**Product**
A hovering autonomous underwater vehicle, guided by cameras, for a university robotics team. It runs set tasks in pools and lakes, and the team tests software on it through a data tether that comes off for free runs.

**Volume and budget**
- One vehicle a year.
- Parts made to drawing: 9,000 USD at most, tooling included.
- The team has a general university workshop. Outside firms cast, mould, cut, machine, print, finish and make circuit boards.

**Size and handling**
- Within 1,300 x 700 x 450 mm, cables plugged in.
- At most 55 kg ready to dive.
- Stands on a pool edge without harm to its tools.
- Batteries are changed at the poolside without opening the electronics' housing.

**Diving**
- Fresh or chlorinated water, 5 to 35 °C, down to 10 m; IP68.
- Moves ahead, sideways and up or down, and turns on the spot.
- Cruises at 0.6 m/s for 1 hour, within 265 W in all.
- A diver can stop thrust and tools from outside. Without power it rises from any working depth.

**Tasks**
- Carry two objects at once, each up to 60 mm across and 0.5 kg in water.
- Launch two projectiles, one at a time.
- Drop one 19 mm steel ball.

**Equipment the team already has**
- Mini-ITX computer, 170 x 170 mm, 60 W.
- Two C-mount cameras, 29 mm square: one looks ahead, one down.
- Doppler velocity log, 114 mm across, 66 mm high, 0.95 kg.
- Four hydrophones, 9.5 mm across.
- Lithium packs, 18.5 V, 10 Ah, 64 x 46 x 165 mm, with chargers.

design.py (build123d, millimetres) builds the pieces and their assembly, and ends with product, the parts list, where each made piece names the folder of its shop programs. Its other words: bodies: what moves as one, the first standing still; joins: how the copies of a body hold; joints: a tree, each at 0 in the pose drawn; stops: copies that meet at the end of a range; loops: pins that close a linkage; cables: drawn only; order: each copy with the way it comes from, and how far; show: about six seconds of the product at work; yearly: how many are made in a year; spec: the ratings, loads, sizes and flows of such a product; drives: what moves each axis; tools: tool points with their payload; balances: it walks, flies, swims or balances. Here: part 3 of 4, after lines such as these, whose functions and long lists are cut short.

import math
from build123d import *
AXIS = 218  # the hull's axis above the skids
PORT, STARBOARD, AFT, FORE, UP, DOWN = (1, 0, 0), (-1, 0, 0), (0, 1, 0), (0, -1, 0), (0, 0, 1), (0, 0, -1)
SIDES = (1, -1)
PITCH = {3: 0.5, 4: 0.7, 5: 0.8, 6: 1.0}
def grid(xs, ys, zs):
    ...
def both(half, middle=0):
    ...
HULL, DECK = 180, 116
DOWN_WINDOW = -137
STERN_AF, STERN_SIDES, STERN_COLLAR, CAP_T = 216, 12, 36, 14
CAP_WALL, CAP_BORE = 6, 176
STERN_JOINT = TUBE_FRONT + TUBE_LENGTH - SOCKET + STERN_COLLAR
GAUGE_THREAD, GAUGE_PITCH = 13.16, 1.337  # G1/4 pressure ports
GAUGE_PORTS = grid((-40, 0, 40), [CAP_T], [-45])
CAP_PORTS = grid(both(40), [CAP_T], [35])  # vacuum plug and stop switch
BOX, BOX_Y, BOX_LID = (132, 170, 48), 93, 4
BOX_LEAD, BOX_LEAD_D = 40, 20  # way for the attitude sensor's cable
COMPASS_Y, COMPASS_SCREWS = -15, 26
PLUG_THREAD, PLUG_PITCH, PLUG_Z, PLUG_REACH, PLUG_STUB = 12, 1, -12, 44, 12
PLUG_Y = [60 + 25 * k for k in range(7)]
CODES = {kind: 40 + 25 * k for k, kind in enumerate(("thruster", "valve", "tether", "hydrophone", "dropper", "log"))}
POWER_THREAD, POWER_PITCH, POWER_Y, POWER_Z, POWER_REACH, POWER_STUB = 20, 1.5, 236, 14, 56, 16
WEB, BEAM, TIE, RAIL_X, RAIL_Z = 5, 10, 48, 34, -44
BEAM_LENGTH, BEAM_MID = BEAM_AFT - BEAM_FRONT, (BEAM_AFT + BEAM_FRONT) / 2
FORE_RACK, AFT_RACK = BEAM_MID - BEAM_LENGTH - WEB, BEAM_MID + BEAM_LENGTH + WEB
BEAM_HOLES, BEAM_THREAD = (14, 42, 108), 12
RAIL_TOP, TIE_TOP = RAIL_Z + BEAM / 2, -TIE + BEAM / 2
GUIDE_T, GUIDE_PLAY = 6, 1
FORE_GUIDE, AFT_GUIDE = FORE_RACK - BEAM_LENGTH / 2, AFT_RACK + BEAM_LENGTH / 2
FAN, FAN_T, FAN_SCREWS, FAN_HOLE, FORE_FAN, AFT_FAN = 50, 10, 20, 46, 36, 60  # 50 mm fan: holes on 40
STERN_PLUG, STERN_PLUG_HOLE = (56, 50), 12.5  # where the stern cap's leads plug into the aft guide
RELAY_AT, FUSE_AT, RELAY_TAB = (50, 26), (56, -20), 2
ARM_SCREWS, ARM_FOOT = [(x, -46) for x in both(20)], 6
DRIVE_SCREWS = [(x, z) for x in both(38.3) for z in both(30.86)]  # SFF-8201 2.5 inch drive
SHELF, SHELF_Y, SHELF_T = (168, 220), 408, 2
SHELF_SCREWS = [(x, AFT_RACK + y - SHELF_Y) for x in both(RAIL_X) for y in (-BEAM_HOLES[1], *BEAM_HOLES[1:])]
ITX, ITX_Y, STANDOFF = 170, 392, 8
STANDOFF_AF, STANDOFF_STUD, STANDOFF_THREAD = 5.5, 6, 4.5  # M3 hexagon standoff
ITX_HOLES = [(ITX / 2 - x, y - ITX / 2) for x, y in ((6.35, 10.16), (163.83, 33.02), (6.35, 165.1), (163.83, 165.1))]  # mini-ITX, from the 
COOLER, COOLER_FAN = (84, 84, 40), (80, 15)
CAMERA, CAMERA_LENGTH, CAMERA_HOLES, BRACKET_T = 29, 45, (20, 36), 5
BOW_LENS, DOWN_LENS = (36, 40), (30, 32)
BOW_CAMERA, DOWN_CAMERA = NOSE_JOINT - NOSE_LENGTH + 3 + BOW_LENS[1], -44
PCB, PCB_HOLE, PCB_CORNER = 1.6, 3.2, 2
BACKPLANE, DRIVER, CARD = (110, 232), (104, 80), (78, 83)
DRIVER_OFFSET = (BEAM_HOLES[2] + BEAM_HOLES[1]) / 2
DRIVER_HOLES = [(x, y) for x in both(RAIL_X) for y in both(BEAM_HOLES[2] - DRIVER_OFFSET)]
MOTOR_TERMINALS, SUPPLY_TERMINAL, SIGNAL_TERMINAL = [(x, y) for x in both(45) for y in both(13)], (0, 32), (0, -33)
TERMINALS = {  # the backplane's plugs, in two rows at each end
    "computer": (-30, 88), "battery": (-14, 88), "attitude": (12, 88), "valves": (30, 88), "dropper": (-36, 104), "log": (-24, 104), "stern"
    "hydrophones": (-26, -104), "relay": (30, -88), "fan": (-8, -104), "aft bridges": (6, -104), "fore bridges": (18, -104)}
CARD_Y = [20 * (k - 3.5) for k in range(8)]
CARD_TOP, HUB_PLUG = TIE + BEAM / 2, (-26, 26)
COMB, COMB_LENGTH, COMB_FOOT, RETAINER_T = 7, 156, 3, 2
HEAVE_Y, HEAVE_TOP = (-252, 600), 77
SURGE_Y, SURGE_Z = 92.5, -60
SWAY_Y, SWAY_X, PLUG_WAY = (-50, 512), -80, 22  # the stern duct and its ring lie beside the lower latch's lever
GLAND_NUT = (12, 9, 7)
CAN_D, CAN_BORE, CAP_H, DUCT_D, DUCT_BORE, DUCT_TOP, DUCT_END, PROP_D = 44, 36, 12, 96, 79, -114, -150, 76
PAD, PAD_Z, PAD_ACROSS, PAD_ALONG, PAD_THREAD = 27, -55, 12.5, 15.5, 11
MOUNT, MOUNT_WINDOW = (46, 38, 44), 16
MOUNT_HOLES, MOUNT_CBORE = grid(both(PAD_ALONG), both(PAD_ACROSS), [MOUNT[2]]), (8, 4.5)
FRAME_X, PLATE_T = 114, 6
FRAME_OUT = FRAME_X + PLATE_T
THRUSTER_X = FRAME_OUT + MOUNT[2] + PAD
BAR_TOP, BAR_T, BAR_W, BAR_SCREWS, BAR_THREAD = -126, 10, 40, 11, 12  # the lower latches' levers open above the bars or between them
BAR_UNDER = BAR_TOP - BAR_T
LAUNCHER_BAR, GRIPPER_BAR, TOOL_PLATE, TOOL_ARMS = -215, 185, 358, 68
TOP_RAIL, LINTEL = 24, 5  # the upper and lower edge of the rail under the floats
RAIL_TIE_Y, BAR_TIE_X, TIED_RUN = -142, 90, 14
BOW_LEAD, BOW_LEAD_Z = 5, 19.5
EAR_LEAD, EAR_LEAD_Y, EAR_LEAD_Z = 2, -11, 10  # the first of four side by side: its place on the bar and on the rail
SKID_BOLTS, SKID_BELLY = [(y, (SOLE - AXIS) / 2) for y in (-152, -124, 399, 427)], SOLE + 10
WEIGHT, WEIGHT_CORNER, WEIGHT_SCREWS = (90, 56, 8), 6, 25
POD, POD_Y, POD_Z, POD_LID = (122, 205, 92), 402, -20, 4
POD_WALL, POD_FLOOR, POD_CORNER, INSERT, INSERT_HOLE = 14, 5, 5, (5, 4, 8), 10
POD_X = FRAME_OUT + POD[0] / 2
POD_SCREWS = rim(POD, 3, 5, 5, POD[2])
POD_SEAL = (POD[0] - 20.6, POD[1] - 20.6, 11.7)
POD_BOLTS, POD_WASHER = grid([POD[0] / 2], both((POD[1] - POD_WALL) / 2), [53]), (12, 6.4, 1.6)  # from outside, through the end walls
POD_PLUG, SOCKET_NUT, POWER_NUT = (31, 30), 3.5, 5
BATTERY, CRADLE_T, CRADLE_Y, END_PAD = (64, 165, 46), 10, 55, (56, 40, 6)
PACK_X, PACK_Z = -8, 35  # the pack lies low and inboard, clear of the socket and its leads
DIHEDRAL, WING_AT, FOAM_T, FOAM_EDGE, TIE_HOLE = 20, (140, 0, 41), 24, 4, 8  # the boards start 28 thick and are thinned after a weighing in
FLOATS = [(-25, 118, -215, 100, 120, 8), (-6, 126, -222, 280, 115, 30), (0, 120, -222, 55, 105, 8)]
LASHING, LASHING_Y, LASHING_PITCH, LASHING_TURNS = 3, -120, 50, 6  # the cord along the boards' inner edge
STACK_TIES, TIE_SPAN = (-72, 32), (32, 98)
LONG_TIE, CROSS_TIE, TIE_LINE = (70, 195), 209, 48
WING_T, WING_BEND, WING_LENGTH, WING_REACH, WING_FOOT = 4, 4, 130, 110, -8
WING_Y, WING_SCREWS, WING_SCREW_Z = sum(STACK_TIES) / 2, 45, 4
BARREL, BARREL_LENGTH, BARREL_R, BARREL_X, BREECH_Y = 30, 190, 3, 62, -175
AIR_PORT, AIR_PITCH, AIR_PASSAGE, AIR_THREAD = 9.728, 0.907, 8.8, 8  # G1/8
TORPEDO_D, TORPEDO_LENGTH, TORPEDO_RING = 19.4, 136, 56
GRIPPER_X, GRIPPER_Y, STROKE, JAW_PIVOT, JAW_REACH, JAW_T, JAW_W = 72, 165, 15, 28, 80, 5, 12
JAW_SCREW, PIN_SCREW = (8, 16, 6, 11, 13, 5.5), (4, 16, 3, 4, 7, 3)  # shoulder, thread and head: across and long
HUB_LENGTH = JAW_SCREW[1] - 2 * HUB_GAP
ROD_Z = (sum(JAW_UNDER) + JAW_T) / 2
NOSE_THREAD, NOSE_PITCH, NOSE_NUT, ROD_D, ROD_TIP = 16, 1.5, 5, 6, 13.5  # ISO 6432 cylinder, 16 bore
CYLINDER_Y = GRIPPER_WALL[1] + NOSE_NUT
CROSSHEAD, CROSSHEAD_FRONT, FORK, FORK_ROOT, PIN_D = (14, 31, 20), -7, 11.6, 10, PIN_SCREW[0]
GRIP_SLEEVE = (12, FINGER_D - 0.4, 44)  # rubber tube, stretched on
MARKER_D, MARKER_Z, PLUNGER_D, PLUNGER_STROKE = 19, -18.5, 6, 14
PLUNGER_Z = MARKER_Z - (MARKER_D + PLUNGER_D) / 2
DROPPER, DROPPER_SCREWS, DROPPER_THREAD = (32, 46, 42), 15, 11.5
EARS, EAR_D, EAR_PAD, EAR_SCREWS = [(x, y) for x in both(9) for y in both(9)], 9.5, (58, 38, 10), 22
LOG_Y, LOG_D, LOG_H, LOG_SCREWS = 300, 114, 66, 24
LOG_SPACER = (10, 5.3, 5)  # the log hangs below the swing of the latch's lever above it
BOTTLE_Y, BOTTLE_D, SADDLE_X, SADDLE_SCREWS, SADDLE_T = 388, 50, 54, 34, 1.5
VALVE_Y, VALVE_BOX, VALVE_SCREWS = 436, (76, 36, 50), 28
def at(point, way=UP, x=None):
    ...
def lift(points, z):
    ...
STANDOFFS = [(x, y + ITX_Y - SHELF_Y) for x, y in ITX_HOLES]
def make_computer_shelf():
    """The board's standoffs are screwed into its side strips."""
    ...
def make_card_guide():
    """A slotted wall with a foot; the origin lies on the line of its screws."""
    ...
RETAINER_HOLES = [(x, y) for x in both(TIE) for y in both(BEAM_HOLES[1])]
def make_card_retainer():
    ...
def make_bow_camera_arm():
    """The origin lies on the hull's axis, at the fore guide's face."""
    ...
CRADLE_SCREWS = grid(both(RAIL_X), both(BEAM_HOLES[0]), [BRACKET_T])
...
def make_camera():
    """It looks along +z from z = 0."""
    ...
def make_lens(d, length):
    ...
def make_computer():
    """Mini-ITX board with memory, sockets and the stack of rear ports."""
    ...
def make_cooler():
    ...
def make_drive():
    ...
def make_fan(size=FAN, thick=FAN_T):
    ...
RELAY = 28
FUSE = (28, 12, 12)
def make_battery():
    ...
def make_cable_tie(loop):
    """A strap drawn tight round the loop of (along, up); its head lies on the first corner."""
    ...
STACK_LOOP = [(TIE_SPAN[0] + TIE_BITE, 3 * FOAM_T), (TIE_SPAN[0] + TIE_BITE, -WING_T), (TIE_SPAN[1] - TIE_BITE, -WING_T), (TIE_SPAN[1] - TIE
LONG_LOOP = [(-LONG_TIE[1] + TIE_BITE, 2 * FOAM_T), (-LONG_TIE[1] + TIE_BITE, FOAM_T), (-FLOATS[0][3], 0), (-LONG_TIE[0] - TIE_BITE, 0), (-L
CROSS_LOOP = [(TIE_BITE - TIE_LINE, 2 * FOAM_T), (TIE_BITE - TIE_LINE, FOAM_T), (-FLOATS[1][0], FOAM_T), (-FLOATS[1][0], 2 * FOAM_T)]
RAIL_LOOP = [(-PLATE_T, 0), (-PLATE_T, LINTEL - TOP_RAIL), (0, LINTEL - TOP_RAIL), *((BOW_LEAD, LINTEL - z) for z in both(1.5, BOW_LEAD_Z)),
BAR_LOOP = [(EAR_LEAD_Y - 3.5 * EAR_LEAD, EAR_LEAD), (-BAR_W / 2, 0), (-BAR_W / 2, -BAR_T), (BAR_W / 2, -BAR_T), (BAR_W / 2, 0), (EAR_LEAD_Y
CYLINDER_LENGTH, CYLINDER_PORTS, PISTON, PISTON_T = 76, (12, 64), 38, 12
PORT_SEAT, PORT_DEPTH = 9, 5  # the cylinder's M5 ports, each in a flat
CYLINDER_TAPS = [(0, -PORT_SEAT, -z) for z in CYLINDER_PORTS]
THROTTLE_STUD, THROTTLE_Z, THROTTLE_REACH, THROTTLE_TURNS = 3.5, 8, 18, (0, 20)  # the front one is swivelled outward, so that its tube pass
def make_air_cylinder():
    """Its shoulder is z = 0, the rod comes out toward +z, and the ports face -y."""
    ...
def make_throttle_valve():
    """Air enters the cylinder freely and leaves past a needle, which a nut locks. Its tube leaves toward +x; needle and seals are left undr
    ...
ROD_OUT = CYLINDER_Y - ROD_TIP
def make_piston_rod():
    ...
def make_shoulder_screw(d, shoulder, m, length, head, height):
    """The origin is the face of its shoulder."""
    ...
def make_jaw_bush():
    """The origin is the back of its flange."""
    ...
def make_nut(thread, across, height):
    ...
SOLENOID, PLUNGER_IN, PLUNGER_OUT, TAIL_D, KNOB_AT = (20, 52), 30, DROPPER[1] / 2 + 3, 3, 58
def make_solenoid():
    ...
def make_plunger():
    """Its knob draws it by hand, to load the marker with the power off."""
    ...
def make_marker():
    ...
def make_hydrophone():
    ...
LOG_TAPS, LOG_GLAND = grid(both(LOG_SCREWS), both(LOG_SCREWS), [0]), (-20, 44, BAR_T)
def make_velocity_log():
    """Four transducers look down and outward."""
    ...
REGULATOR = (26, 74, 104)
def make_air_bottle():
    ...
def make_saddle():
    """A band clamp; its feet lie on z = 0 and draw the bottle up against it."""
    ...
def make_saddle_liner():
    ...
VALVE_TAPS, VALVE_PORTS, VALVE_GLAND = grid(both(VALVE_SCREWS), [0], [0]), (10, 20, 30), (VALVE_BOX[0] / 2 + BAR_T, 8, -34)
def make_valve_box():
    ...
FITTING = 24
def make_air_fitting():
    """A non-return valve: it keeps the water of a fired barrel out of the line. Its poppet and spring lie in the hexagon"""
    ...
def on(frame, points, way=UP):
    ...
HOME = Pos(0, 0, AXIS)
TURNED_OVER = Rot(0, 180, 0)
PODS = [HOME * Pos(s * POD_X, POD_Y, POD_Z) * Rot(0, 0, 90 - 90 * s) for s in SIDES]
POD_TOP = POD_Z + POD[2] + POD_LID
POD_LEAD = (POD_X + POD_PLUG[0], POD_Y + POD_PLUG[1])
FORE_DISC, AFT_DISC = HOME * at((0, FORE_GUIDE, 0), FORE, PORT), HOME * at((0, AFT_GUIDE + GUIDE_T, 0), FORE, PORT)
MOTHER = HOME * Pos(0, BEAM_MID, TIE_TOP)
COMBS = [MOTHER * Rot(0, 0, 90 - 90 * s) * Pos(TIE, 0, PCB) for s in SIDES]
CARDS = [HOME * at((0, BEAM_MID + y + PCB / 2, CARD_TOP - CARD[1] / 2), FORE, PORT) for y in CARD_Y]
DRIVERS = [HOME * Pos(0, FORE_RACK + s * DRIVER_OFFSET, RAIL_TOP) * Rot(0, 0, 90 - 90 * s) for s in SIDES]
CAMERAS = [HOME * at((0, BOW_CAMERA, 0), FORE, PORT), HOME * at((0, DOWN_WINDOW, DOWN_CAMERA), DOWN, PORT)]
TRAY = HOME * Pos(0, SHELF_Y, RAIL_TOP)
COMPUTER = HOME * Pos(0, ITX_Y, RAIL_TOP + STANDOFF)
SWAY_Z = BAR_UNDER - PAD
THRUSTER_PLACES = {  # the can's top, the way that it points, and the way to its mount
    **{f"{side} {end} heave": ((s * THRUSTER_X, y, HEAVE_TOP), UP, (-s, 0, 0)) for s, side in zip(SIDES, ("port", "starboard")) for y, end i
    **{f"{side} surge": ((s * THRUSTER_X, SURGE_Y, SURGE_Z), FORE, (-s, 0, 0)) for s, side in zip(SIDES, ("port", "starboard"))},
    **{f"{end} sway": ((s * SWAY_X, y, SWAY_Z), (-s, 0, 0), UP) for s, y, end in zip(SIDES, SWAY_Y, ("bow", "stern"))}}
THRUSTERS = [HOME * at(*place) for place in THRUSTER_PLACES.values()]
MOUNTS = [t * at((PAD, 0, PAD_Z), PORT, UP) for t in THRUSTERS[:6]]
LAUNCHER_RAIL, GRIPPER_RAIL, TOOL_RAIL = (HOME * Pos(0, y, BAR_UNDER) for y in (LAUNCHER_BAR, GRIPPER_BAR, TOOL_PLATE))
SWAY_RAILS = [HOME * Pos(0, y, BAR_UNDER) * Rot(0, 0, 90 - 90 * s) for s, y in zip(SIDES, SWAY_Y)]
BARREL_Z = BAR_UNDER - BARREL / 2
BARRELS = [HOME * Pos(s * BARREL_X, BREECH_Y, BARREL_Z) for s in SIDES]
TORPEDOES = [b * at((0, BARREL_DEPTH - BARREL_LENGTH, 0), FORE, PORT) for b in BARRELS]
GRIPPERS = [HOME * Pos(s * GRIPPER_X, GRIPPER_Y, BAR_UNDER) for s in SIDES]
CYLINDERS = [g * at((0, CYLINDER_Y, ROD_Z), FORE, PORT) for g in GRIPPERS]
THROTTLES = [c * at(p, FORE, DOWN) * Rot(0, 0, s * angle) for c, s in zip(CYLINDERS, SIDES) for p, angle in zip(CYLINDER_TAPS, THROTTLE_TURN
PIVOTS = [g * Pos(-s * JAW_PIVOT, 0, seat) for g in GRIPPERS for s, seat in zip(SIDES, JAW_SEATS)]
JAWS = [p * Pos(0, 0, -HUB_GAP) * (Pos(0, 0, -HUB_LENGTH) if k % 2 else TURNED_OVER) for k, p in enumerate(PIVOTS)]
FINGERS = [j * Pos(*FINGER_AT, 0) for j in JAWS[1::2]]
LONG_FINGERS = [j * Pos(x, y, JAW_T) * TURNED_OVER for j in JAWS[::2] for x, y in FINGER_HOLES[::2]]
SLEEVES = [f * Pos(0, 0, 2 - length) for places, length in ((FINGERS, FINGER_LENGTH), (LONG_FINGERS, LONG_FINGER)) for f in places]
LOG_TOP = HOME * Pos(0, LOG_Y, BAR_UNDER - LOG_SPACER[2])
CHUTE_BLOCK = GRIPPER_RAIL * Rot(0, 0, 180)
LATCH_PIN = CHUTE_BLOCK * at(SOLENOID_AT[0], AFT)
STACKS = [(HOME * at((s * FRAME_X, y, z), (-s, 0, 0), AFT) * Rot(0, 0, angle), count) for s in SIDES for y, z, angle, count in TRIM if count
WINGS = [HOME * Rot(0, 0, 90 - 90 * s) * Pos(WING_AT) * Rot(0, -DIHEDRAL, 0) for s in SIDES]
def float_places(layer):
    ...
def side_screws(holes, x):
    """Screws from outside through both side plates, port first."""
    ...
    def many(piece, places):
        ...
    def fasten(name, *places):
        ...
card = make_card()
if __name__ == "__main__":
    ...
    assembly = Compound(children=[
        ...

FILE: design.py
        *many(make_card_guide(), COMBS),  # Card guide
        *many(card, CARDS[:2]),  # Sonar card
        CARDS[2] * card,  # Sensor card-1
        CARDS[3] * card,  # Hub card-1
        CARDS[4] * card,  # Valve card-1
        CARDS[5] * card,  # Regulator card-1
        *many(card, CARDS[6:]),  # Power card
        HOME * Pos(0, BEAM_MID, CARD_TOP) * make_card_retainer(),  # Card retainer-1
        *many(make_thruster_board(), DRIVERS),  # Thruster board
        *fasten("Board screw", on(MOTHER, grid(both(TIE), both(BEAM_HOLES[2]), [PCB])), on(HOME * Pos(0, BEAM_MID, CARD_TOP), lift(RETAINER_HOLES, RETAINER_T)), *(on(d, lift(DRIVER_HOLES, PCB)) for d in DRIVERS), on(FORE_DISC, lift([RELAY_AT, FUSE_AT], -RELAY_TAB), DOWN)),  # Board screw
        HOME * Pos(0, FORE_GUIDE - GUIDE_T, 0) * make_bow_camera_arm(),  # Bow camera arm-1
        HOME * Pos(0, FORE_RACK, RAIL_TOP) * make_down_camera_bracket(),  # Down camera bracket-1
        *many(make_camera(), CAMERAS),  # Camera
        CAMERAS[0] * make_lens(*BOW_LENS),  # Wide lens-1
        CAMERAS[1] * make_lens(*DOWN_LENS),  # Down lens-1
        *fasten("Bracket screw", *(on(c, grid([0], both(BEAM_HOLES[1]), [COMB_FOOT])) for c in COMBS), *(on(c * Pos(0, -BRACKET_T, 0), CAMERA_TAPS, FORE) for c in CAMERAS)),  # Bracket screw
        *fasten("Bracket screw", on(HOME * Pos(0, FORE_RACK, RAIL_TOP), CRADLE_SCREWS), on(AFT_DISC, lift(DRIVE_SCREWS, 0), DOWN)),  # Bracket screw
        *fasten("Arm screw", on(FORE_DISC, lift(ARM_SCREWS, GUIDE_T + ARM_FOOT))),  # Arm screw
        TRAY * make_computer_shelf(),  # Computer shelf-1
        *many(make_standoff(), on(TRAY, lift(STANDOFFS, SHELF_T))),  # Standoff
        *fasten("Shelf screw", on(TRAY, lift(SHELF_SCREWS, SHELF_T))),  # Shelf screw
        COMPUTER * make_computer(),  # Computer-1
        COMPUTER * Pos(0, 0, PCB) * make_cooler(),  # Cooler-1
        COMPUTER * Pos(0, 0, PCB + COOLER[2]) * make_fan(*COOLER_FAN),  # Cooler fan-1
        *fasten("Computer screw", on(COMPUTER, lift(ITX_HOLES, PCB))),  # Computer screw
        AFT_DISC * Pos(0, 0, GUIDE_T) * make_drive(),  # Drive-1
        *many(make_side_plate(), [HOME * Plane.YZ.offset(x).location for x in (FRAME_X, -FRAME_OUT)]),  # Side plate
        *many(make_hull_spacer(), side_screws(HULL_BOLTS, HULL / 2) + side_screws(SKID_BOLTS, FRAME_OUT)),  # Hull spacer
        *fasten("Hull screw", side_screws(HULL_BOLTS, FRAME_OUT)),  # Hull screw
        *many(make_skid(), [HOME * Plane.YZ.offset(x).location for x in (SKID_X, -SKID_X - PLATE_T)]),  # Skid
        *fasten("Skid screw", side_screws(SKID_BOLTS, SKID_X + PLATE_T)),  # Skid screw
        *many(make_trim_weight(), [stack * Pos(0, 0, k * WEIGHT[2]) for stack, count in STACKS for k in range(count)]),  # Trim weight

        *fasten("Trim screw", *(on(stack, lift(WEIGHT_HOLES, -PLATE_T), DOWN) for stack, _ in STACKS)),  # Trim screw
        *many(make_lock_nut(), [p for stack, count in STACKS for p in on(stack, lift(WEIGHT_HOLES, count * WEIGHT[2]))]),  # Trim nut
        LAUNCHER_RAIL * make_launcher_bar(),  # Launcher bar-1
        *many(make_sway_bar(), SWAY_RAILS),  # Sway bar
        GRIPPER_RAIL * make_gripper_bar(),  # Gripper bar-1
        TOOL_RAIL * make_tool_plate(),  # Tool plate-1
        *fasten("Frame screw", side_screws(BAR_BOLTS, FRAME_OUT)),  # Frame screw
        *many(make_thruster_case(), THRUSTERS),  # Thruster case
        *many(make_thruster_cap(), THRUSTERS),  # Thruster cap
        *many(make_sleeve(*GLAND_NUT), [t * at((GLAND_END, 0, -CAP_H / 2), STARBOARD) for t in THRUSTERS]),  # Thruster gland
        *many(make_thruster_bail(), THRUSTERS),  # Thruster bail
        *many(make_sleeve(CAN_BORE, 28, MAGNETS[1] - MAGNETS[0]), [t * Pos(0, 0, MAGNETS[0]) for t in THRUSTERS]),  # Thruster stator
        *many(make_sleeve(BEARING[0], SHAFT_D + 0.03, BEARING[1]), [t * Pos(0, 0, z) for t in THRUSTERS for z in BEARINGS_AT]),  # Thruster bearing
        *many(make_sleeve(SHAFT_SEAL[0], SHAFT_D - 1, SHAFT_SEAL[1]), [t * Pos(0, 0, CONE_END) for t in THRUSTERS]),  # Thruster seal
        *many(make_armature(), THRUSTERS),  # Armature
        *many(make_propeller(), THRUSTERS),  # Propeller
        *many(make_thruster_mount(), MOUNTS),  # Thruster mount
        *fasten("Thruster screw", *(on(m, lift(MOUNT_HOLES, MOUNT[2] - MOUNT_CBORE[1])) for m in MOUNTS)),  # Thruster screw
        *fasten("Mount screw", *(on(m, FOOT_HOLES, DOWN) for m in MOUNTS)),  # Mount screw
        *fasten("Hanger screw", *(on(r, lift(SWAY_BOLTS, BAR_T)) for r in SWAY_RAILS), on(GRIPPER_RAIL, lift(GRIPPER_MOUNTS + DROPPER_BOLTS, BAR_T)), on(TOOL_RAIL, lift(VALVE_BOLTS, BAR_T))),  # Hanger screw
        *many(make_pod(), PODS),  # Pod
        *many(make_insert(), [p for pod in PODS for p in on(pod, POD_SCREWS)]),  # Pod insert
        *many(make_face_seal(POD_SEAL), [p * Pos(0, 0, POD[2]) for p in PODS]),  # Pod seal
        *many(make_pod_lid(), [PODS[0] * Pos(0, 0, POD[2]), HOME * Pos(-POD_X, POD_Y, POD_TOP) * TURNED_OVER]),  # Pod lid
        *many(make_battery(), [p * Pos(PACK_X, 0, PACK_Z) for p in PODS]),  # Battery
        *many(make_battery_cradle(), [p * at((0, y, CRADLE_Z), FORE, PORT) for p in PODS for y in both(CRADLE_Y, CRADLE_T / 2)]),  # Battery cradle
        *many(make_battery_pad(), [p * at((PACK_X, s * (POD[1] / 2 - POD_WALL), PACK_Z), (0, -s, 0), PORT) for p in PODS for s in SIDES]),  # Battery pad
        *fasten("Pod lid screw", *(on(p, lift(POD_SCREWS, POD[2] + POD_LID)) for p in PODS)),  # Pod lid screw
        *many(make_sleeve(*POD_WASHER), side_screws(POD_MOUNTS, FRAME_OUT + POD[0])),  # Pod washer
        *fasten("Pod screw", side_screws(POD_MOUNTS, FRAME_OUT + POD[0] + POD_WASHER[2])),  # Pod screw
        *many(make_float_wing(), [w * Pos(0, s * WING_Y, 0) for s, w in zip(SIDES, WINGS)]),  # Float wing
        *fasten("Wing screw", side_screws(WING_BOLTS, FRAME_OUT + WING_T)),  # Wing screw
        *many(make_lower_float(), float_places(0)),  # Lower float
        *many(make_middle_float(), float_places(1)),  # Middle float
        *many(make_upper_float(), float_places(2)),  # Upper float
        *many(make_cable_tie(STACK_LOOP), [w * Pos(0, s * y, 0) for s, w in zip(SIDES, WINGS) for y in STACK_TIES]),  # Stack tie
        *many(make_cable_tie(LONG_LOOP), [w * Pos(TIE_LINE, 0, 0) * Rot(0, 0, -90 * s) for s, w in zip(SIDES, WINGS)]),  # Long tie
        *many(make_cable_tie(CROSS_LOOP), [w * Pos(0, s * CROSS_TIE, 0) * Rot(0, 0, 180) for s, w in zip(SIDES, WINGS)]),  # Cross tie
        *many(make_cable_tie(RAIL_LOOP), [HOME * at((s * FRAME_OUT, RAIL_TIE_Y, LINTEL), DOWN, (s, 0, 0)) for s in SIDES]),  # Rail tie
        HOME * at((-BAR_TIE_X, LAUNCHER_BAR, BAR_TOP), UP, AFT) * make_cable_tie(BAR_LOOP),  # Bar tie-1
        *many(make_barrel(), BARRELS),  # Barrel
        *many(make_air_fitting(), [b * at((0, 0, 0), AFT) for b in BARRELS]),  # Air fitting
        *fasten("Barrel screw", on(LAUNCHER_RAIL, lift(BARREL_BOLTS, BAR_T))),  # Barrel screw
        *many(make_torpedo(), TORPEDOES),  # Torpedo
        *many(make_o_ring(17, 1.8), [t * Pos(0, 0, TORPEDO_RING) for t in TORPEDOES]),  # Torpedo seal
        LAUNCHER_RAIL * Pos(0, 0, -EAR_PAD[2]) * make_hydrophone_pad(),  # Hydrophone pad-1
        *many(make_hydrophone(), on(LAUNCHER_RAIL, lift(EARS, 0))),  # Hydrophone
        *many(make_sleeve(7, 4.3, EAR_PAD[2]), on(LAUNCHER_RAIL, lift(EAR_BOLTS, 0), DOWN)),  # Pad spacer
        *many(make_sleeve(12, 4.3, 1), on(LAUNCHER_RAIL, lift(EAR_BOLTS, -EAR_PAD[2]), DOWN)),  # Pad washer
        *fasten("Pad screw", on(LAUNCHER_RAIL, lift(EAR_BOLTS, -EAR_PAD[2] - 1), DOWN)),  # Pad screw
        *many(make_gripper_body(), GRIPPERS),  # Gripper body
        *many(make_air_cylinder(), CYLINDERS),  # Air cylinder
        *many(make_nut(NOSE_THREAD, 22, NOSE_NUT), CYLINDERS),  # Cylinder nut
        *many(make_piston_rod(), CYLINDERS),  # Piston rod
        *many(make_throttle_valve(), THROTTLES),  # Throttle valve
        *many(make_crosshead(), [g * Pos(0, 0, ROD_Z) for g in GRIPPERS]),  # Crosshead
        *many(make_nut(ROD_D, 10, 3), [g * at((0, CROSSHEAD_BACK, ROD_Z), AFT, PORT) for g in GRIPPERS]),  # Rod nut
        *many(make_shoulder_screw(*PIN_SCREW), [g * Pos(0, 0, ROD_Z + FORK / 2) * TURNED_OVER for g in GRIPPERS]),  # Crosshead pin
        *many(make_jaw(), JAWS),  # Jaw
        *many(make_jaw_bush(), [j * end for j in JAWS for end in (Pos(0, 0, HUB_LENGTH), TURNED_OVER)]),  # Jaw bush
        *many(make_shoulder_screw(*JAW_SCREW), [p * TURNED_OVER for p in PIVOTS]),  # Jaw pivot
        *many(make_finger(), FINGERS),  # Finger
        *many(make_long_finger(), LONG_FINGERS),  # Long finger
        *many(make_sleeve(*GRIP_SLEEVE), SLEEVES),  # Finger sleeve
        *fasten("Finger screw", [f * Pos(0, 0, JAW_T) for f in FINGERS + LONG_FINGERS]),  # Finger screw
        CHUTE_BLOCK * make_dropper(),  # Dropper-1
        LATCH_PIN * make_solenoid(),  # Solenoid-1
        LATCH_PIN * make_plunger(),  # Plunger-1
        GRIPPER_RAIL * Pos(0, 0, MARKER_Z) * make_marker(),  # Marker-1
        LOG_TOP * make_velocity_log(),  # Velocity log-1
        LOG_TOP * at(LOG_GLAND, DOWN) * make_sleeve(*GLAND_NUT),  # Log gland-1
        *many(make_sleeve(*LOG_SPACER), on(LOG_TOP, LOG_TAPS)),  # Log spacer
        *fasten("Log screw", on(TOOL_RAIL, lift(LOG_BOLTS, BAR_T))),  # Log screw
        HOME * at((0, BOTTLE_Y, BAR_UNDER - BOTTLE_D / 2), PORT) * make_air_bottle(),  # Air bottle-1
        *many(make_saddle(), [HOME * Pos(x, BOTTLE_Y, BAR_UNDER) for x in both(SADDLE_X)]),  # Saddle
        *many(make_saddle_liner(), [HOME * Pos(x, BOTTLE_Y, BAR_UNDER) for x in both(SADDLE_X)]),  # Saddle liner
        *fasten("Saddle screw", on(TOOL_RAIL, lift(SADDLE_BOLTS, -SADDLE_T), DOWN)),  # Saddle screw
        HOME * Pos(0, VALVE_Y, BAR_UNDER) * make_valve_box(),  # Valve box-1
        HOME * Pos(0, VALVE_Y, BAR_UNDER) * at(VALVE_GLAND, STARBOARD) * make_sleeve(*GLAND_NUT),  # Valve gland-1
    ])


# Cables, cords and air lines

def cable(d, points, finish="black rubber", slack=0):
    """Straight runs between the points, with bends of a little over three diameters, or that take the share slack of each run."""
    corners, through = [Vector(p) + Vector(0, 0, AXIS) for p in points], []
    runs = [b - a for a, b in zip(corners, corners[1:])]
    for corner, *legs in zip(corners, runs[:1] + runs, runs + runs[-1:]):
        before, after = (leg.normalized() for leg in legs)
        back = 3.3 * d * math.tan(math.radians(before.get_angle(after)) / 2)
        if back > 0.5:
            back = max(back, slack * min(leg.length for leg in legs))
        through += [(corner - before * back, before), (corner + after * back, after)] if back > 0.5 else [(corner, after)]
    return {"d": d, "finish": finish, "through": [["hull", [round(v, 1) for v in p], [round(v, 3) for v in way]] for p, way in through]}


def pair(d, points, finish="red plastic", apart=PORT):
    """A lead and its black return, side by side."""
    return [cable(d, [Vector(p) + Vector(apart) * s * d / 2 for p in points], colour) for s, colour in zip(SIDES, (finish, "black plastic"))]


def sided(s, points):
    return [(s * x, y, z) for x, y, z in points]


def outboard(k, x=152):
    """From the plug of connector k out to its first bend."""
    return [(HULL / 2 + PLUG_REACH, PLUG_Y[k], PLUG_Z), (x, PLUG_Y[k], PLUG_Z)]


def inboard(k, x):
    return [(HULL / 2 - PLUG_STUB, PLUG_Y[k], PLUG_Z), (x, PLUG_Y[k], PLUG_Z)]


def power_lead(x, dy=0, dz=0):
    """From the stub of a pack's socket in the hull to its first bend."""
    return [(at_x, POWER_Y + dy, POWER_Z + dz) for at_x in (HULL / 2 - POWER_STUB, x)]


def to_throttle(y, angle):
    """From its last bend into the throttle valve on the cylinder's port at y."""
    way = Vector(AFT).rotate(Axis.Z, -angle)
    return [tuple(Vector(GRIPPER_X, y, CYLINDER_Z) + way * reach) for reach in (THROTTLE_REACH + 12, THROTTLE_REACH)]


def along_rail(d, z, run=TIED_RUN):
    """Forward under the tie on the top rail, for a lead of diameter d."""
    return [(FRAME_OUT + d / 2, y, z) for y in both(run, RAIL_TIE_Y)]


def to_launcher_bar(lane):
    """From the hydrophones' plug under both ties; lane is a lead's distance from the first."""
    y, z = LAUNCHER_BAR + EAR_LEAD_Y - lane, EAR_LEAD_Z + lane
    inside, beyond = both(TIED_RUN, BAR_TIE_X)
    return [*outboard(3, 146 + lane), (146 + lane, PLUG_Y[3], z), (126, -110, z), *along_rail(EAR_LEAD, z, 8 + lane),
            *((x, -165 - lane, lane - 20) for x in (132, inside)), (inside, y, lane - 55), *((x, y, BAR_TOP + EAR_LEAD / 2) for x in (inside, beyond))]


def on_float(points):
    """Places on the port boards: out along the wing, aft, and up from it."""
    return [tuple((Pos(WING_AT) * Rot(0, -DIHEDRAL, 0) * Pos(p)).position) for p in points]


def down_to(x, y, z, board):
    return [(x, y, z), (x, y, board + PCB)]


def terminal(name, z):
    """Down from the height z to a plug of the backplane."""
    return down_to(TERMINALS[name][0], BEAM_MID + TERMINALS[name][1], z, TIE_TOP)


def bridge(s, point, z):
    """Down from the height z to a plug of the aft (s = 1) or fore thruster board."""
    return down_to(s * point[0], FORE_RACK + s * (DRIVER_OFFSET + point[1]), z, RAIL_TOP)


GLAND_X, GLAND_Z, SWAY_GLAND = THRUSTER_X - GLAND_END, HEAVE_TOP - CAP_H / 2, (-SWAY_X - CAP_H / 2, SWAY_Z + GLAND_END)
VALVE_Z, LINE_Z, CYLINDER_Z = BAR_UNDER - VALVE_BOX[2], BAR_UNDER - 68, BAR_UNDER + ROD_Z - PORT_SEAT - THROTTLE_Z
OVER, UNDER = BAR_TOP + 14, BAR_UNDER - 58  # lanes above the cross bars, and below the tools
PORTS_Y, PORTS_Z, CAP_INSIDE = ITX_Y - ITX / 2, RAIL_TOP + STANDOFF + 20, STERN_JOINT + CAP_T - CAP_WALL
SUPPLY_PLUS, SUPPLY_MINUS = ((x, SUPPLY_TERMINAL[1]) for x in both(3.6, SUPPLY_TERMINAL[0]))
COOLER_TOP = RAIL_TOP + STANDOFF + PCB + COOLER[2] + COOLER_FAN[1] / 2
HUB_Y, HUB_Z = BEAM_MID + CARD_Y[3] - PCB / 2, CARD_TOP - CARD[1] / 2 + HUB_PLUG[1]
RELAY_Y, RELAY_Z = FORE_GUIDE + RELAY, RELAY_AT[1] - 7 - RELAY / 2

WAY_IN, ELBOW_END = BAR_TOP + 26, (POD_LEAD[0] + ELBOW_REACH / math.sqrt(2), POD_LEAD[1] - ELBOW_REACH / math.sqrt(2), POD_TOP + ELBOW_Z)
VALVE_LEAD = (VALVE_Y + VALVE_GLAND[1], BAR_UNDER + VALVE_GLAND[2])
LOG_LEAD, COIL_Y = (LOG_GLAND[0], LOG_Y + LOG_GLAND[1]), GRIPPER_BAR - (DROPPER[1] + SOLENOID[1]) / 2
STERN_TAIL = [(STERN_PLUG[0], AFT_GUIDE + GUIDE_T + PLUG_REACH + y, STERN_PLUG[1]) for y in (14, 0)]

wet_cables = [
    *(cable(5, sided(s, route)) for s in SIDES for route in (
        [*outboard(0), (152, -90, BOW_LEAD_Z), *along_rail(BOW_LEAD, BOW_LEAD_Z), (152, -180, PLUG_Z), (140, -300, PLUG_Z), (140, -300, GLAND_Z), (140, HEAVE_Y[0], GLAND_Z), (GLAND_X, HEAVE_Y[0], GLAND_Z)],
        [*outboard(1, 176), (176, 58, -48), (140, 58, SURGE_Z), (140, SURGE_Y + CAP_H / 2, SURGE_Z), (GLAND_X, SURGE_Y + CAP_H / 2, SURGE_Z)],
        [*outboard(6), (152, 270, POD_Z - 8), (132, 295, POD_Z - 8), (132, 530, POD_Z - 8), (140, 550, GLAND_Z), (140, HEAVE_Y[1], GLAND_Z), (GLAND_X, HEAVE_Y[1], GLAND_Z)])),
    cable(5, sided(-1, [*outboard(2), (152, PLUG_Y[2], OVER + 6), (152, 35, OVER + 6), (SWAY_GLAND[0], 35, OVER), (SWAY_GLAND[0], SWAY_Y[0], OVER), (SWAY_GLAND[0], SWAY_Y[0], SWAY_GLAND[1])])),
    cable(5, [*outboard(5, 160), (215, 205, 12), (252, 268, -15), (256, 325, -95), (256, 245, -100), (240, 188, WAY_IN), (100, 190, WAY_IN), (66, 230, OVER), (66, 440, OVER),
              (SWAY_GLAND[0], 470, OVER), (SWAY_GLAND[0], SWAY_Y[1], OVER), (SWAY_GLAND[0], SWAY_Y[1], SWAY_GLAND[1])]),
    *(cable(12, sided(s, [(HULL / 2 + POWER_REACH, POWER_Y, POWER_Z), (205, POWER_Y, POWER_Z), *loop, (ELBOW_END[0] + 40, ELBOW_END[1] - 40, ELBOW_END[2]), ELBOW_END]), slack=0.45)
      for s, loop in ((1, [(262, 262, -2), (300, 315, 0), (306, 345, 60)]), (-1, [(266, 226, 24), (304, 250, 84), (300, 320, 106)]))),
    cable(8, [*outboard(4, 170), (230, 196, 34), (350, 135, 34), (450, 35, -20), (520, 0, -AXIS + 4), (640, -100, -AXIS + 4)], "#b9d63a plastic", 0.45),
    cable(3, [(FRAME_X, *TETHER_EYE), (136, *TETHER_EYE), (200, 178, 11)], "black plastic"),  # a lanyard, hitched to the tether, takes its pull off the connector
    cable(5, [*outboard(2), (152, PLUG_Y[2], OVER), (128, 170, UNDER + 34), (128, 325, UNDER + 34), (104, 355, UNDER), (104, VALVE_Y + 12, UNDER), (66, *VALVE_LEAD), (VALVE_GLAND[0], *VALVE_LEAD)]),
    cable(5, [*sided(-1, [*outboard(5), (152, PLUG_Y[5], WAY_IN), (100, 190, WAY_IN), (64, 230, OVER + 3), (64, LOG_LEAD[1], OVER + 3)]), (*LOG_LEAD, OVER + 3), (*LOG_LEAD, BAR_TOP - LOG_SPACER[2])]),
    cable(4, sided(-1, [*outboard(4, 150), (150, 198, PLUG_Z), (136, 198, WAY_IN), (100, 198, WAY_IN), (0, 198, OVER), (0, COIL_Y, OVER), (0, COIL_Y, BAR_UNDER + PLUNGER_Z + SOLENOID[0] / 2)])),
    *(cable(EAR_LEAD, [*sided(-1, [*to_launcher_bar(k * EAR_LEAD), (55, LAUNCHER_BAR + y, OVER - 4)]), (x, LAUNCHER_BAR + y, OVER - 4), (x, LAUNCHER_BAR + y, BAR_UNDER)])
      for k, (x, y) in enumerate(sorted(EARS, key=lambda ear: -ear[1])))]

# A cord is laced along the inner edge of each stack of boards, from the side plate's top rail to the cross tie
LEDGE = [(FLOATS[0][0] + 5, FOAM_T + LASHING / 2), (FLOATS[1][0] - LASHING, 1.5 * FOAM_T + LASHING)]
LACING = on_float([*((LEDGE[k % 2][0], LASHING_Y + LASHING_PITCH * k / 2, LEDGE[k % 2][1]) for k in range(1, 2 * LASHING_TURNS + 1)), (LEDGE[1][0], CROSS_TIE, LEDGE[1][1])])
lashings = [cable(LASHING, sided(s, [(FRAME_OUT, LASHING_Y, 3), (100, LASHING_Y, 3), (100, LASHING_Y, 70), *LACING]), "#b9d63a plastic", 0.45) for s in SIDES]

REAR_PORT, FRONT_PORT = (GRIPPER_Y + CYLINDER_Y + port for port in CYLINDER_PORTS[::-1])
air_lines = [cable(4, route, "black plastic") for route in (
    [(90, BOTTLE_Y + REGULATOR[0] / 2, BAR_UNDER - BOTTLE_D / 2), (90, VALVE_Y - 6, BAR_UNDER - BOTTLE_D / 2), (VALVE_BOX[0] / 2, VALVE_Y - 6, BAR_UNDER - BOTTLE_D / 2)],
    *(sided(s, [(x, VALVE_Y, VALVE_Z), (x, VALVE_Y, LINE_Z), (lane, 365, LINE_Z), (lane, 330, CYLINDER_Z), *to_throttle(y, angle)])
      for s in SIDES for x, lane, y, angle in zip(VALVE_PORTS, (GRIPPER_X, GRIPPER_X + 10), (REAR_PORT, FRONT_PORT), THROTTLE_TURNS)),
    *(sided(s, [(VALVE_PORTS[2], VALVE_Y, VALVE_Z), (VALVE_PORTS[2], VALVE_Y, LINE_Z), (92, 372, LINE_Z), (92, 340, LINE_Z), (92, 340, OVER - 6), (92, -70, OVER - 6),
                (BARREL_X, -115, OVER - 6), (BARREL_X, -135, BARREL_Z), (BARREL_X, BREECH_Y + FITTING, BARREL_Z)]) for s in SIDES))]

dry_cables = [
    *(cable(3.5, [*sided(s, [*inboard(k, x), (x, PLUG_Y[k] - 32, z), (x, FORE_RACK + s * DRIVER_OFFSET + 30 + 4 * n, z)]), *bridge(s, point, z)], "red plastic")
      for s, plugs in ((1, (0, 1, 5, 6)), (-1, (0, 1, 2, 6))) for n, (k, (x, z), point) in enumerate(zip(plugs, ((62, -7), (57, -7), (52, -7), (50, -2)), MOTOR_TERMINALS))),
    cable(5, [*power_lead(57, 0, 4), (57, 200, 5), (57, -200, 5), (RELAY_AT[0] + 7, RELAY_Y + 10, RELAY_Z), (RELAY_AT[0] + 7, RELAY_Y, RELAY_Z)], "red plastic"),
    cable(4, [*power_lead(60, 2, -3), (60, 200, -1), (60, -12, -1), (30, -36, 4), *bridge(1, SUPPLY_MINUS, 4)], "black plastic"),
    cable(4, [*power_lead(63, -2, -3), (63, 200, 3), (63, -170, 3), (20, -204, -2), (-SUPPLY_MINUS[0], -218, -2), *bridge(-1, SUPPLY_MINUS, -2)], "black plastic"),
    cable(4, [(RELAY_AT[0] - 7, RELAY_Y, RELAY_Z + 7), (RELAY_AT[0] - 7, -175, RELAY_Z + 7), (36, -100, 16), *bridge(1, SUPPLY_PLUS, 12)], "red plastic"),
    cable(4, [(RELAY_AT[0] - 6, RELAY_Y, RELAY_Z - 7), (RELAY_AT[0] - 6, -196, RELAY_Z - 7), (-SUPPLY_PLUS[0], -196, RELAY_Z - 7), *bridge(-1, SUPPLY_PLUS, RELAY_Z - 7)], "red plastic"),
    *pair(3, [*sided(-1, power_lead(56)), *terminal("battery", POWER_Z)], apart=AFT),
    *pair(2.5, [*terminal("computer", 0)[::-1], (-14, 280, 0), (-14, 280, 48), (-14, 470, 48), (-14, 492, 20), (-14, ITX_Y + 78, 4), (-14, ITX_Y + 78, RAIL_TOP + STANDOFF + 14)], "yellow plastic"),
    cable(4, [*inboard(4, 64), (64, 200, -4), (62, 285, -4), (55, PORTS_Y - 8, PORTS_Z), (55, PORTS_Y, PORTS_Z)], "blue plastic"),
    cable(4, [(4, BOW_CAMERA + CAMERA_LENGTH, 0), (4, -310, -6), (4, -250, -6), (4, -150, 56), (4, 20, 62), (4, 276, 62), (20, 282, PORTS_Z), (20, PORTS_Y, PORTS_Z)]),
    cable(4, [(-2, DOWN_WINDOW, DOWN_CAMERA + CAMERA_LENGTH), (-2, DOWN_WINDOW, 56), (-2, 20, 62), (-2, 276, 62), (6, 282, PORTS_Z), (6, PORTS_Y, PORTS_Z)]),
    cable(3, [(0, BOX_Y + COMPASS_Y + 21, HULL / 2 + 18), (0, BOX_Y + BOX_LEAD, HULL / 2 + 18), (0, BOX_Y + BOX_LEAD, 69), (14, 180, 66), *terminal("attitude", 62)]),
    cable(3, [(HUB_PLUG[0], HUB_Y, HUB_Z), (HUB_PLUG[0], HUB_Y - 12, HUB_Z), (HUB_PLUG[0], HUB_Y - 12, 62), (HUB_PLUG[0], 215, 62), (-24, 245, 20), (-24, 282, 20), (-30, 284, PORTS_Z), (-30, PORTS_Y, PORTS_Z)]),
    *(cable(3.5, [*sided(s, [*inboard(k, 66), (66, BEAM_MID + TERMINALS[name][1], -20)]), *terminal(name, -20)], "white plastic") for s, k, name in ((1, 2, "valves"), (-1, 4, "dropper"), (-1, 5, "log"))),
    # With this lead's slack the racks draw forward until its plug is in the open; all other leads unplug at the centre hull's mouths
    cable(3.5, [*sided(-1, [*inboard(3, 66), (66, PLUG_Y[3], -36), (66, 196, -36), (66, 196, 22), (60, 26, 22)]), *terminal("hydrophones", 22)], "white plastic"),
    cable(4.5, [(STERN_PLUG[0], AFT_GUIDE + GUIDE_T - PANEL_THREAD, STERN_PLUG[1]), (STERN_PLUG[0], 330, STERN_PLUG[1]), (22, 290, 18), *terminal("stern", 18)], "white plastic"),
    # The cap's leads lie in a loop, which lets it stand 200 mm off while their plug is undone
    *(cable(2.5, [(x, CAP_INSIDE - GAUGE_LENGTH, z), (x, 558 - 3 * k, z), (-72, 558 - 3 * k, -20), (-62, 570 - 3 * k, 45), (0, 592 - 3 * k, 72), *STERN_TAIL], "white plastic") for k, (x, _, z) in enumerate(GAUGE_PORTS)),
    *pair(1.5, [(CAP_PORTS[0][0], STERN_JOINT + CAP_T - PLUG_STUB, CAP_PORTS[0][2]), (CAP_PORTS[0][0], 590, CAP_PORTS[0][2]), (-10, 585, -10), (-58, 585, 15), (-45, 596, 55), (10, 598, 68), *STERN_TAIL], "yellow plastic", AFT),
    *pair(1.2, [(-52, ITX_Y + 30, RAIL_TOP + STANDOFF + PCB), (-52, ITX_Y + 30, COOLER_TOP), (-COOLER_FAN[0] / 2, ITX_Y + 30, COOLER_TOP)], apart=AFT),
    cable(2.5, [*terminal("relay", 6)[::-1], (24, -20, 6), (30, -200, 14), (RELAY_AT[0] + 7, RELAY_Y + 14, RELAY_Z + 9), (RELAY_AT[0] + 7, RELAY_Y, RELAY_Z + 9)], "yellow plastic"),
    cable(1.5, [(RELAY_AT[0] + 10, RELAY_Y, RELAY_Z - 6), (RELAY_AT[0] + 10, RELAY_Y + 10, RELAY_Z - 6), (FUSE_AT[0] - 12, RELAY_Y + 10, FUSE_AT[1]), (FUSE_AT[0] - 12, FORE_GUIDE + FUSE[2], FUSE_AT[1])], "red plastic"),
    cable(1.5, [*terminal("relay", -14)[::-1], (27, -20, -14), (27, -225, -14), (FUSE_AT[0] - 28, FORE_GUIDE + FUSE[2], FUSE_AT[1])], "red plastic"),
    cable(2.5, [*terminal("aft bridges", -8)[::-1], *bridge(1, SIGNAL_TERMINAL, -8)], "white plastic"),
    cable(2.5, [*terminal("fore bridges", -4)[::-1], (28, -110, -4), (28, -165, -4), *bridge(-1, SIGNAL_TERMINAL, -4)], "white plastic"),
    *pair(1.2, [*terminal("fan", 24)[::-1], (-8, -240, 24), (-8, FORE_GUIDE - GUIDE_T, FORE_FAN - 4)]),
    *pair(1.2, [(-40, ITX_Y + 78, RAIL_TOP + STANDOFF + PCB), (-40, ITX_Y + 78, AFT_FAN - 20), (-8, 500, AFT_FAN), (-8, AFT_GUIDE + GUIDE_T, AFT_FAN)]),

    cable(3, [(50, ITX_Y + 78, RAIL_TOP + STANDOFF + PCB), (50, ITX_Y + 78, 0), (40, 500, 0), (40, AFT_GUIDE - 7, 0)], "red plastic"),
    *(lead for s in SIDES for lead in pair(5, sided(s, [(*POD_LEAD, POD_TOP - POWER_STUB), (*POD_LEAD, POD_Z + PACK_Z), (POD_LEAD[0], POD_Y - 5, POD_Z + PACK_Z), (POD_X + PACK_X + BATTERY[0] / 2 + 2, POD_Y - 35, POD_Z + PACK_Z)])))]


# The product

def named(piece, first=1, last=None):
    return [f"{piece}-{k}" for k in range(first, (last or first) + 1)]


def nth(piece, k, each):
    """The copies that belong to the k-th of several like places."""
    return named(piece, each * k + 1, each * k + each)


def put(copies, way=None, travel=30):
    copies = [copies] if isinstance(copies, str) else copies
    return {"put": copies, "from": list(way), "travel": travel} if way else {"put": copies}


def stretched(copies):
    return {"put": copies, "in_place": "opened"}


def group(name, way, travel, *steps):
    return [{"group": name, "steps": list(steps)}, put("@" + name, way, travel)]


def world(frame, point=(0, 0, 0)):
    return list((frame * Pos(point)).position)


def thread(male, d, pitch, start, way, length):
    return {"male": male, "d": d, "pitch": pitch, "from": list(start), "to": list(Vector(start) - Vector(way) * length)}


def holes(points, way, m, depth):
    return [thread(False, m, PITCH[m], p, way, depth) for p in points]


def made(name, material, finish):
    return {name: {"folder": name.lower().replace(" ", "_"), "material": material, "finish": finish}}


def bought(name, what, finish, grams, material=None, threads=None):
    return {name: {"bought": what, "finish": finish, "grams": grams, **({"material": material} if material else {}), **({"threads": threads} if threads else {})}}


ALUMINIUM, SHEET, ACETAL, STAINLESS, EPDM = "aluminium 6061-T6", "aluminium 5052-H32", "acetal (POM)", "stainless steel 316", "rubber EPDM"
STEEL = "mild steel S235"
RED, BLACK, BLUE, DARK = "#a3101e anodised", "#17191c anodised", "#3a78d0 plastic", "#1b1e21 plastic"
THRUSTER = "sealed brushed thruster 19 V 4.25 A 22 N, IP68"
# Each plug has a locking sleeve; contacts and the sleeves' threads are left off
CONTACTS = {"thruster": "2 contacts, 10 A", "valve": "6 contacts, 5 A", "tether": "8 contacts, 5 A", "hydrophone": "5 contacts, 5 A", "dropper": "2 contacts, 5 A", "log": "4 contacts, 5 A"}
CONNECTORS = {kind: f"wet-mate bulkhead connector M12x1 with plug keyed at {CODES[kind]} degrees, {contacts}" for kind, contacts in CONTACTS.items()}
POWER_CONNECTOR, SADDLE = "wet-mate power bulkhead connector M20x1.5 with keyed plug, 2 contacts, 60 A", "rubber-lined saddle clamp 50 mm"
DRAW_LATCH = "over-centre draw latch with keeper, stainless"
CYLINDER, PIN_LATCH, MINI_ITX = "air cylinder ISO 6432 16 x 15 double-acting, stainless", "potted pull solenoid 12 V 0.8 A with return spring and hand knob", "mini-ITX computer 12 V 60 W, 8 GB, with fan cooler"
LOG = "Doppler velocity log, four beams, 12 V 4 W, IP68"
VALVES = "potted manifold of a normally closed shut-off and dump valve, two 5/2 and two normally closed 2/2 solenoid valves 12 V 2 W, exhausting through a check valve, with a relieving backflow regulator for the 2/2 valves, adjustable up to 2 bar above the water's pressure, IP68"  # the launchers' 2/2 valves have no way to the exhaust
PANEL_CONNECTOR = "panel connector M12x1 with keyed plug, 8 pins, 2 A"
PORT_THREAD = [thread(True, PLUG_THREAD, PLUG_PITCH, (0, 0, 0), UP, 8)]
LENS_THREAD = [thread(True, C_MOUNT, 0.794, (0, 0, 0), UP, 4)]
CARD_NAMES = ["Sonar card-1", "Sonar card-2", "Sensor card-1", "Hub card-1", "Valve card-1", "Regulator card-1", "Power card-1", "Power card-2"]
SIDE_NAMES = ("port", "starboard")


def coded(kind, piece):
    return piece if kind == "thruster" else f"{kind.capitalize()} {piece.lower()}"


pieces = {name: piece for entry in (
    *(made(name, ALUMINIUM, RED) for name in ("Centre hull", "Front hull", "Nose", "Stern collar", "Stern cap", "Bezel", "Top box", "Box lid", "Latch riser")),
    *(made(name, ALUMINIUM, "aluminium") for name in ("Fore bulkhead", "Aft bulkhead", "Tube collar", "Rack beam", "Crosshead")),
    *(made(name, ALUMINIUM, BLACK) for name in ("Side plate", "Skid", "Launcher bar", "Sway bar", "Gripper bar", "Tool plate", "Pod lid", "Gripper body", "Jaw", "Barrel", "Hull spacer")),
    *(made(name, SHEET, BLACK) for name in ("Float wing", "Computer shelf", "Card retainer")),
    *(made(name, ACETAL, DARK) for name in ("Window ring", "Thruster mount", "Pod", "Finger", "Long finger", "Dropper")),
    *(made(name, "acrylic", "clear") for name in ("Clear tube", "Window", "Fore guide", "Aft guide")),
    *(made(name, "PA12", "dark grey plastic") for name in ("Card guide", "Bow camera arm", "Down camera bracket", "Torpedo")),
    *(made(name, "foam, rigid", BLUE) for name in ("Lower float", "Middle float", "Upper float")),  # closed-cell PVC, 60 kg/m3
    *(made(name, "FR4", "green plastic") for name in ("Backplane", "Thruster board", "Sonar card", "Sensor card", "Hub card", "Valve card", "Regulator card", "Power card")),
    made("Trim weight", STEEL, "black paint"), made("Battery cradle", "foam", "dark grey plastic"), made("Battery pad", "foam", "dark grey plastic"), made("Hydrophone pad", EPDM, "black rubber"),
    {name: {"bought": f"{standard} M{m}x{length}", "material": STAINLESS, "finish": "stainless steel"} for name, (standard, m, length) in SCREWS.items()},
    {name: {"bought": f"ORING {size}", "material": EPDM} for name, size in (("Hull seal", "156x3"), ("Tube seal", "180x3"), ("Window seal", "66x2.5"), ("Port seal", "14x1.5"), ("Power seal", "22x2"), ("Torpedo seal", "17x1.8"))},
    bought("Standoff", "hexagon standoff M3 x 6, male and female, 5.5 across flats, with locking patch", "stainless steel", 1.3, STAINLESS,
           [thread(True, 3, PITCH[3], (0, 0, 0), UP, STANDOFF_STUD), *holes([(0, 0, STANDOFF - SHELF_T)], UP, 3, STANDOFF_THREAD)]),
    {name: {"bought": size, "material": STAINLESS} for name, size in (
        ("Rod nut", "ISO4035 M6"), ("Marker", "BALL 19"), ("Dowel", "ISO2338 4x14"), ("Pod insert", "INSERT M4x8"), ("Pod washer", "ISO7089 M6"), ("Trim nut", "ISO7040 M6"))},
    bought("Box foot seal", "O-ring 128 x 2 EPDM", "black rubber", 2, EPDM), bought("Box lid seal", "O-ring 160 x 2 EPDM", "black rubber", 2, EPDM), bought("Pod seal", "O-ring 172 x 2 EPDM", "black rubber", 2, EPDM),
    bought("Latch", DRAW_LATCH, "stainless steel", 32, STAINLESS), bought("Keeper", DRAW_LATCH, "stainless steel", 4, STAINLESS),
    *(bought(coded(kind, "Socket"), what, "stainless steel", 24, STAINLESS, PORT_THREAD) | bought(coded(kind, "Plug"), what, "black rubber", 14) for kind, what in CONNECTORS.items()),
    bought("Power socket", POWER_CONNECTOR, "stainless steel", 85, STAINLESS, [thread(True, POWER_THREAD, POWER_PITCH, (0, 0, 0), UP, POWER_LENGTH)]),
    bought("Power plug", POWER_CONNECTOR, "black rubber", 45), bought("Angled plug", POWER_CONNECTOR, "black rubber", 48),
    bought("Power nut", "back nut M20x1.5", "stainless steel", 11, STAINLESS, [thread(False, POWER_THREAD, POWER_PITCH, (0, 0, 0), DOWN, POWER_NUT)]),
    bought("Stern socket", PANEL_CONNECTOR, "stainless steel", 18, STAINLESS, [thread(True, PLUG_THREAD, PLUG_PITCH, (0, 0, 0), UP, PANEL_THREAD)]), bought("Stern plug", PANEL_CONNECTOR, "black plastic", 14),
    bought("Relief valve", "pressure relief valve M12x1, opens at 0.3 bar, with vacuum test port", BLACK, 12, ALUMINIUM, PORT_THREAD),
    bought("Socket nut", "back nut M12x1", "stainless steel", 2, STAINLESS, [thread(False, PLUG_THREAD, PLUG_PITCH, (0, 0, 0), DOWN, SOCKET_NUT)]),
    bought("Pressure transducer", "absolute pressure transducer 4 bar G1/4, 5 V", "stainless steel", 55, STAINLESS, [thread(True, GAUGE_THREAD, GAUGE_PITCH, (0, 0, 0), UP, 9)]),
    bought("Stop switch", "magnetic stop switch with pull handle M12x1, 24 V 1 A, IP68", "yellow plastic", 30, threads=PORT_THREAD),
    bought("Vacuum plug", "vacuum test plug M12x1", BLACK, 14, ALUMINIUM, PORT_THREAD),
    bought("Thruster case", THRUSTER, "#1c2628 plastic", 205, threads=holes(PAD_HOLES, PORT, 4, PAD_THREAD)), bought("Thruster cap", THRUSTER, DARK, 50),
    bought("Thruster bail", THRUSTER, "stainless steel", 12, STAINLESS), bought("Thruster stator", THRUSTER, "blackened steel", 130),
    bought("Thruster bearing", THRUSTER, "stainless steel", 8, STAINLESS), bought("Thruster seal", THRUSTER, "black rubber", 1, "rubber NBR"),
    bought("Thruster gland", THRUSTER, DARK, 2), bought("Armature", THRUSTER, "copper", 225), bought("Propeller", THRUSTER, DARK, 12, "PA6-GF30"),
    bought("Camera", "USB 3.0 colour CCD camera 1.9 MP 20 fps, C-mount, 5 V 3 W", BLACK, 58, threads=[*holes(CAMERA_TAPS, FORE, 3, 6), thread(False, C_MOUNT, 0.794, (0, 0, 0), UP, 8)]),
    bought("Wide lens", "C-mount lens 4.5 mm", BLACK, 70, threads=LENS_THREAD), bought("Down lens", "C-mount lens 8 mm", BLACK, 55, threads=LENS_THREAD),
    bought("Computer", MINI_ITX, "#16211c plastic", 420), bought("Cooler", MINI_ITX, "blackened steel", 260), bought("Cooler fan", MINI_ITX, DARK, 50),
    bought("Drive", "solid-state drive 256 GB 2.5 inch", BLACK, 55, threads=holes(lift(DRIVE_SCREWS, 0), DOWN, 3, 5)),
    bought("Card socket", "socket strip 2 x 10, 2.54 mm, 3 A a pin", "black plastic", 1.5),
    bought("Fan", "fan 50 x 10, 12 V 1.5 W", DARK, 18), bought("Stop relay", "relay 70 A, 12 V coil, with tab", DARK, 40),
    bought("Sense fuse", "mini blade fuse 2 A in a holder with tab", DARK, 6),
    bought("Attitude sensor", "attitude and heading sensor RS-232, 5 V 0.4 W", BLACK, 35),
    bought("Battery", "lithium polymer pack 5S 18.5 V 10 Ah with protection board, thermistor and 50 A fuse", "#2a3f8f plastic", 1050),
    *(bought(name, "cable tie 4.8 x 370", DARK, 2, "PA6") for name in ("Stack tie", "Long tie", "Cross tie")),
    *(bought(name, "cable tie 4.8 x 200", DARK, 1, "PA6") for name in ("Rail tie", "Bar tie")),
    bought("Air fitting", "push-in non-return valve G1/8 for 4 mm tube, opens toward its thread at 0.3 bar", "stainless steel", 16, STAINLESS, [thread(True, AIR_PORT, AIR_PITCH, (0, 0, 0), UP, 6)]),
    bought("Pad spacer", "spacer 4.3 x 7 x 10", "stainless steel", 2, STAINLESS), bought("Pad washer", "large washer M4, ISO 7093", "stainless steel", 0.8, STAINLESS), bought("Hydrophone", "hydrophone 9.5 mm, 1 to 170 kHz", "black rubber", 12),
    bought("Air cylinder", CYLINDER, "stainless steel", 75, STAINLESS, [thread(True, NOSE_THREAD, NOSE_PITCH, (0, 0, 16), UP, 16), *holes(CYLINDER_TAPS, FORE, 5, PORT_DEPTH)]),
    bought("Piston rod", CYLINDER, "stainless steel", 22, STAINLESS, [thread(True, ROD_D, PITCH[6], (0, 0, ROD_OUT), UP, 16)]),
    bought("Throttle valve", "one-way throttle valve M5 for 4 mm tube, meter-out, fine needle with lock nut, swivel elbow, 10 bar", "stainless steel", 8, STAINLESS, [thread(True, 5, PITCH[5], (0, 0, 0), UP, THROTTLE_STUD)]),
    bought("Cylinder nut", "jam nut M16x1.5", "stainless steel", 9, STAINLESS, [thread(False, NOSE_THREAD, NOSE_PITCH, (0, 0, 0), DOWN, NOSE_NUT)]),
    bought("Crosshead pin", "shoulder screw 4 x 16 M3 with locking patch", "stainless steel", 3, STAINLESS, [thread(True, 3, PITCH[3], (0, 0, 0), UP, PIN_SCREW[3])]),
    bought("Jaw bush", "plastic flanged bush 8 x 10 x 5.5", "grey plastic", 0.4, ACETAL),
    bought("Finger sleeve", "rubber tube 12 x 1.2, 44 long", "black rubber", 2, EPDM),
    # Drawn to 3 N m, a pivot's shoulder bears on the aluminium seat with 120 MPa, and bears 3.9 N m of tilt before it lifts
    bought("Jaw pivot", "shoulder screw ISO 7379 8 x 16 M6 with locking patch", "stainless steel", 14, STAINLESS, [thread(True, JAW_SCREW[2], PITCH[6], (0, 0, 0), UP, JAW_SCREW[3])]),
    bought("Solenoid", PIN_LATCH, BLACK, 70, threads=PORT_THREAD), bought("Plunger", PIN_LATCH, "stainless steel", 14, STAINLESS),
    bought("Velocity log", LOG, DARK, 950, threads=holes(LOG_TAPS, UP, 5, 12)), bought("Log gland", LOG, DARK, 2), bought("Log spacer", "spacer 5.3 x 10 x 5", "stainless steel", 2, STAINLESS),
    bought("Air bottle", "air bottle 0.2 l 200 bar with burst disc, fill nipple and 8 bar regulator", BLACK, 480, ALUMINIUM),
    bought("Saddle", SADDLE, "stainless steel", 25, STAINLESS), bought("Saddle liner", SADDLE, "black rubber", 3, EPDM),
    bought("Valve box", VALVES, DARK, 300, threads=holes(VALVE_TAPS, UP, 4, 12)), bought("Valve gland", VALVES, DARK, 2),
) for name, piece in entry.items()}


def fingers(n):
    """Those of jaw n, each with its screw and sleeve: the upper jaws have two long ones."""
    posts = [(f"Long finger-{k}", k + 2) for k in (n, n + 1)] if n % 2 else [(f"Finger-{n // 2}", n // 2)]
    return [(post, f"Finger screw-{k}", f"Finger sleeve-{k}") for post, k in posts]


bodies, joints, drives, loops, stops = {"hull": ["Centre hull-1"]}, [], [], [], []
joins = [["Clear tube-1", "Tube collar-1", "glue"], ["Clear tube-1", "Stern collar-1", "glue"],  # elastic marine polyurethane, on its primer for acrylic
         *([f"Dowel-{k}", f"{piece}-1", "press"] for k, piece in enumerate(["Centre hull"] * 3 + ["Front hull", "Stern collar"], 1)),
         *([copy, f"Pod-{k + 1}", "press"] for k in range(2) for copy in nth("Pod insert", k, len(POD_SCREWS))),
         *([copy, "Backplane-1", "solder"] for copy in named("Card socket", 1, 8)),
         *([copy, "Hydrophone pad-1", "press"] for copy in named("Hydrophone", 1, 4)),
         *([copy, "Air bottle-1", "clamp"] for copy in named("Saddle liner", 1, 2)),
         *([copy, f"Battery-{k + 1}", "press"] for k in range(2) for copy in nth("Battery cradle", k, 2)),
         *([copy, f"Battery-{k + 1}", "glue"] for k in range(2) for copy in nth("Battery pad", k, 2)),
         *([tie, f"{held}-{k + 1}", "tie"] for k in range(2) for tie in nth("Stack tie", k, 2) for held in ("Float wing", "Lower float", "Middle float", "Upper float")),
         *([f"{tie}-{k}", f"Middle float-{k}", "tie"] for k in (1, 2) for tie in ("Long tie", "Cross tie")),
         *([f"Rail tie-{k}", f"Side plate-{k}", "tie"] for k in (1, 2)), ["Bar tie-1", "Launcher bar-1", "tie"]]

for k, (name, (_, way, _)) in enumerate(THRUSTER_PLACES.items(), 1):
    bodies[name] = [f"Armature-{k}", f"Propeller-{k}"]
    joints.append({"name": name, "type": "hinge", "on": "hull", "moves": name, "at": world(THRUSTERS[k - 1]), "axis": list(way)})
    drives.append({"joint": name, "by": [f"Thruster stator-{k}", f"Armature-{k}"], "rated": 0.13, "peak": 0.18, "speed": 27000})
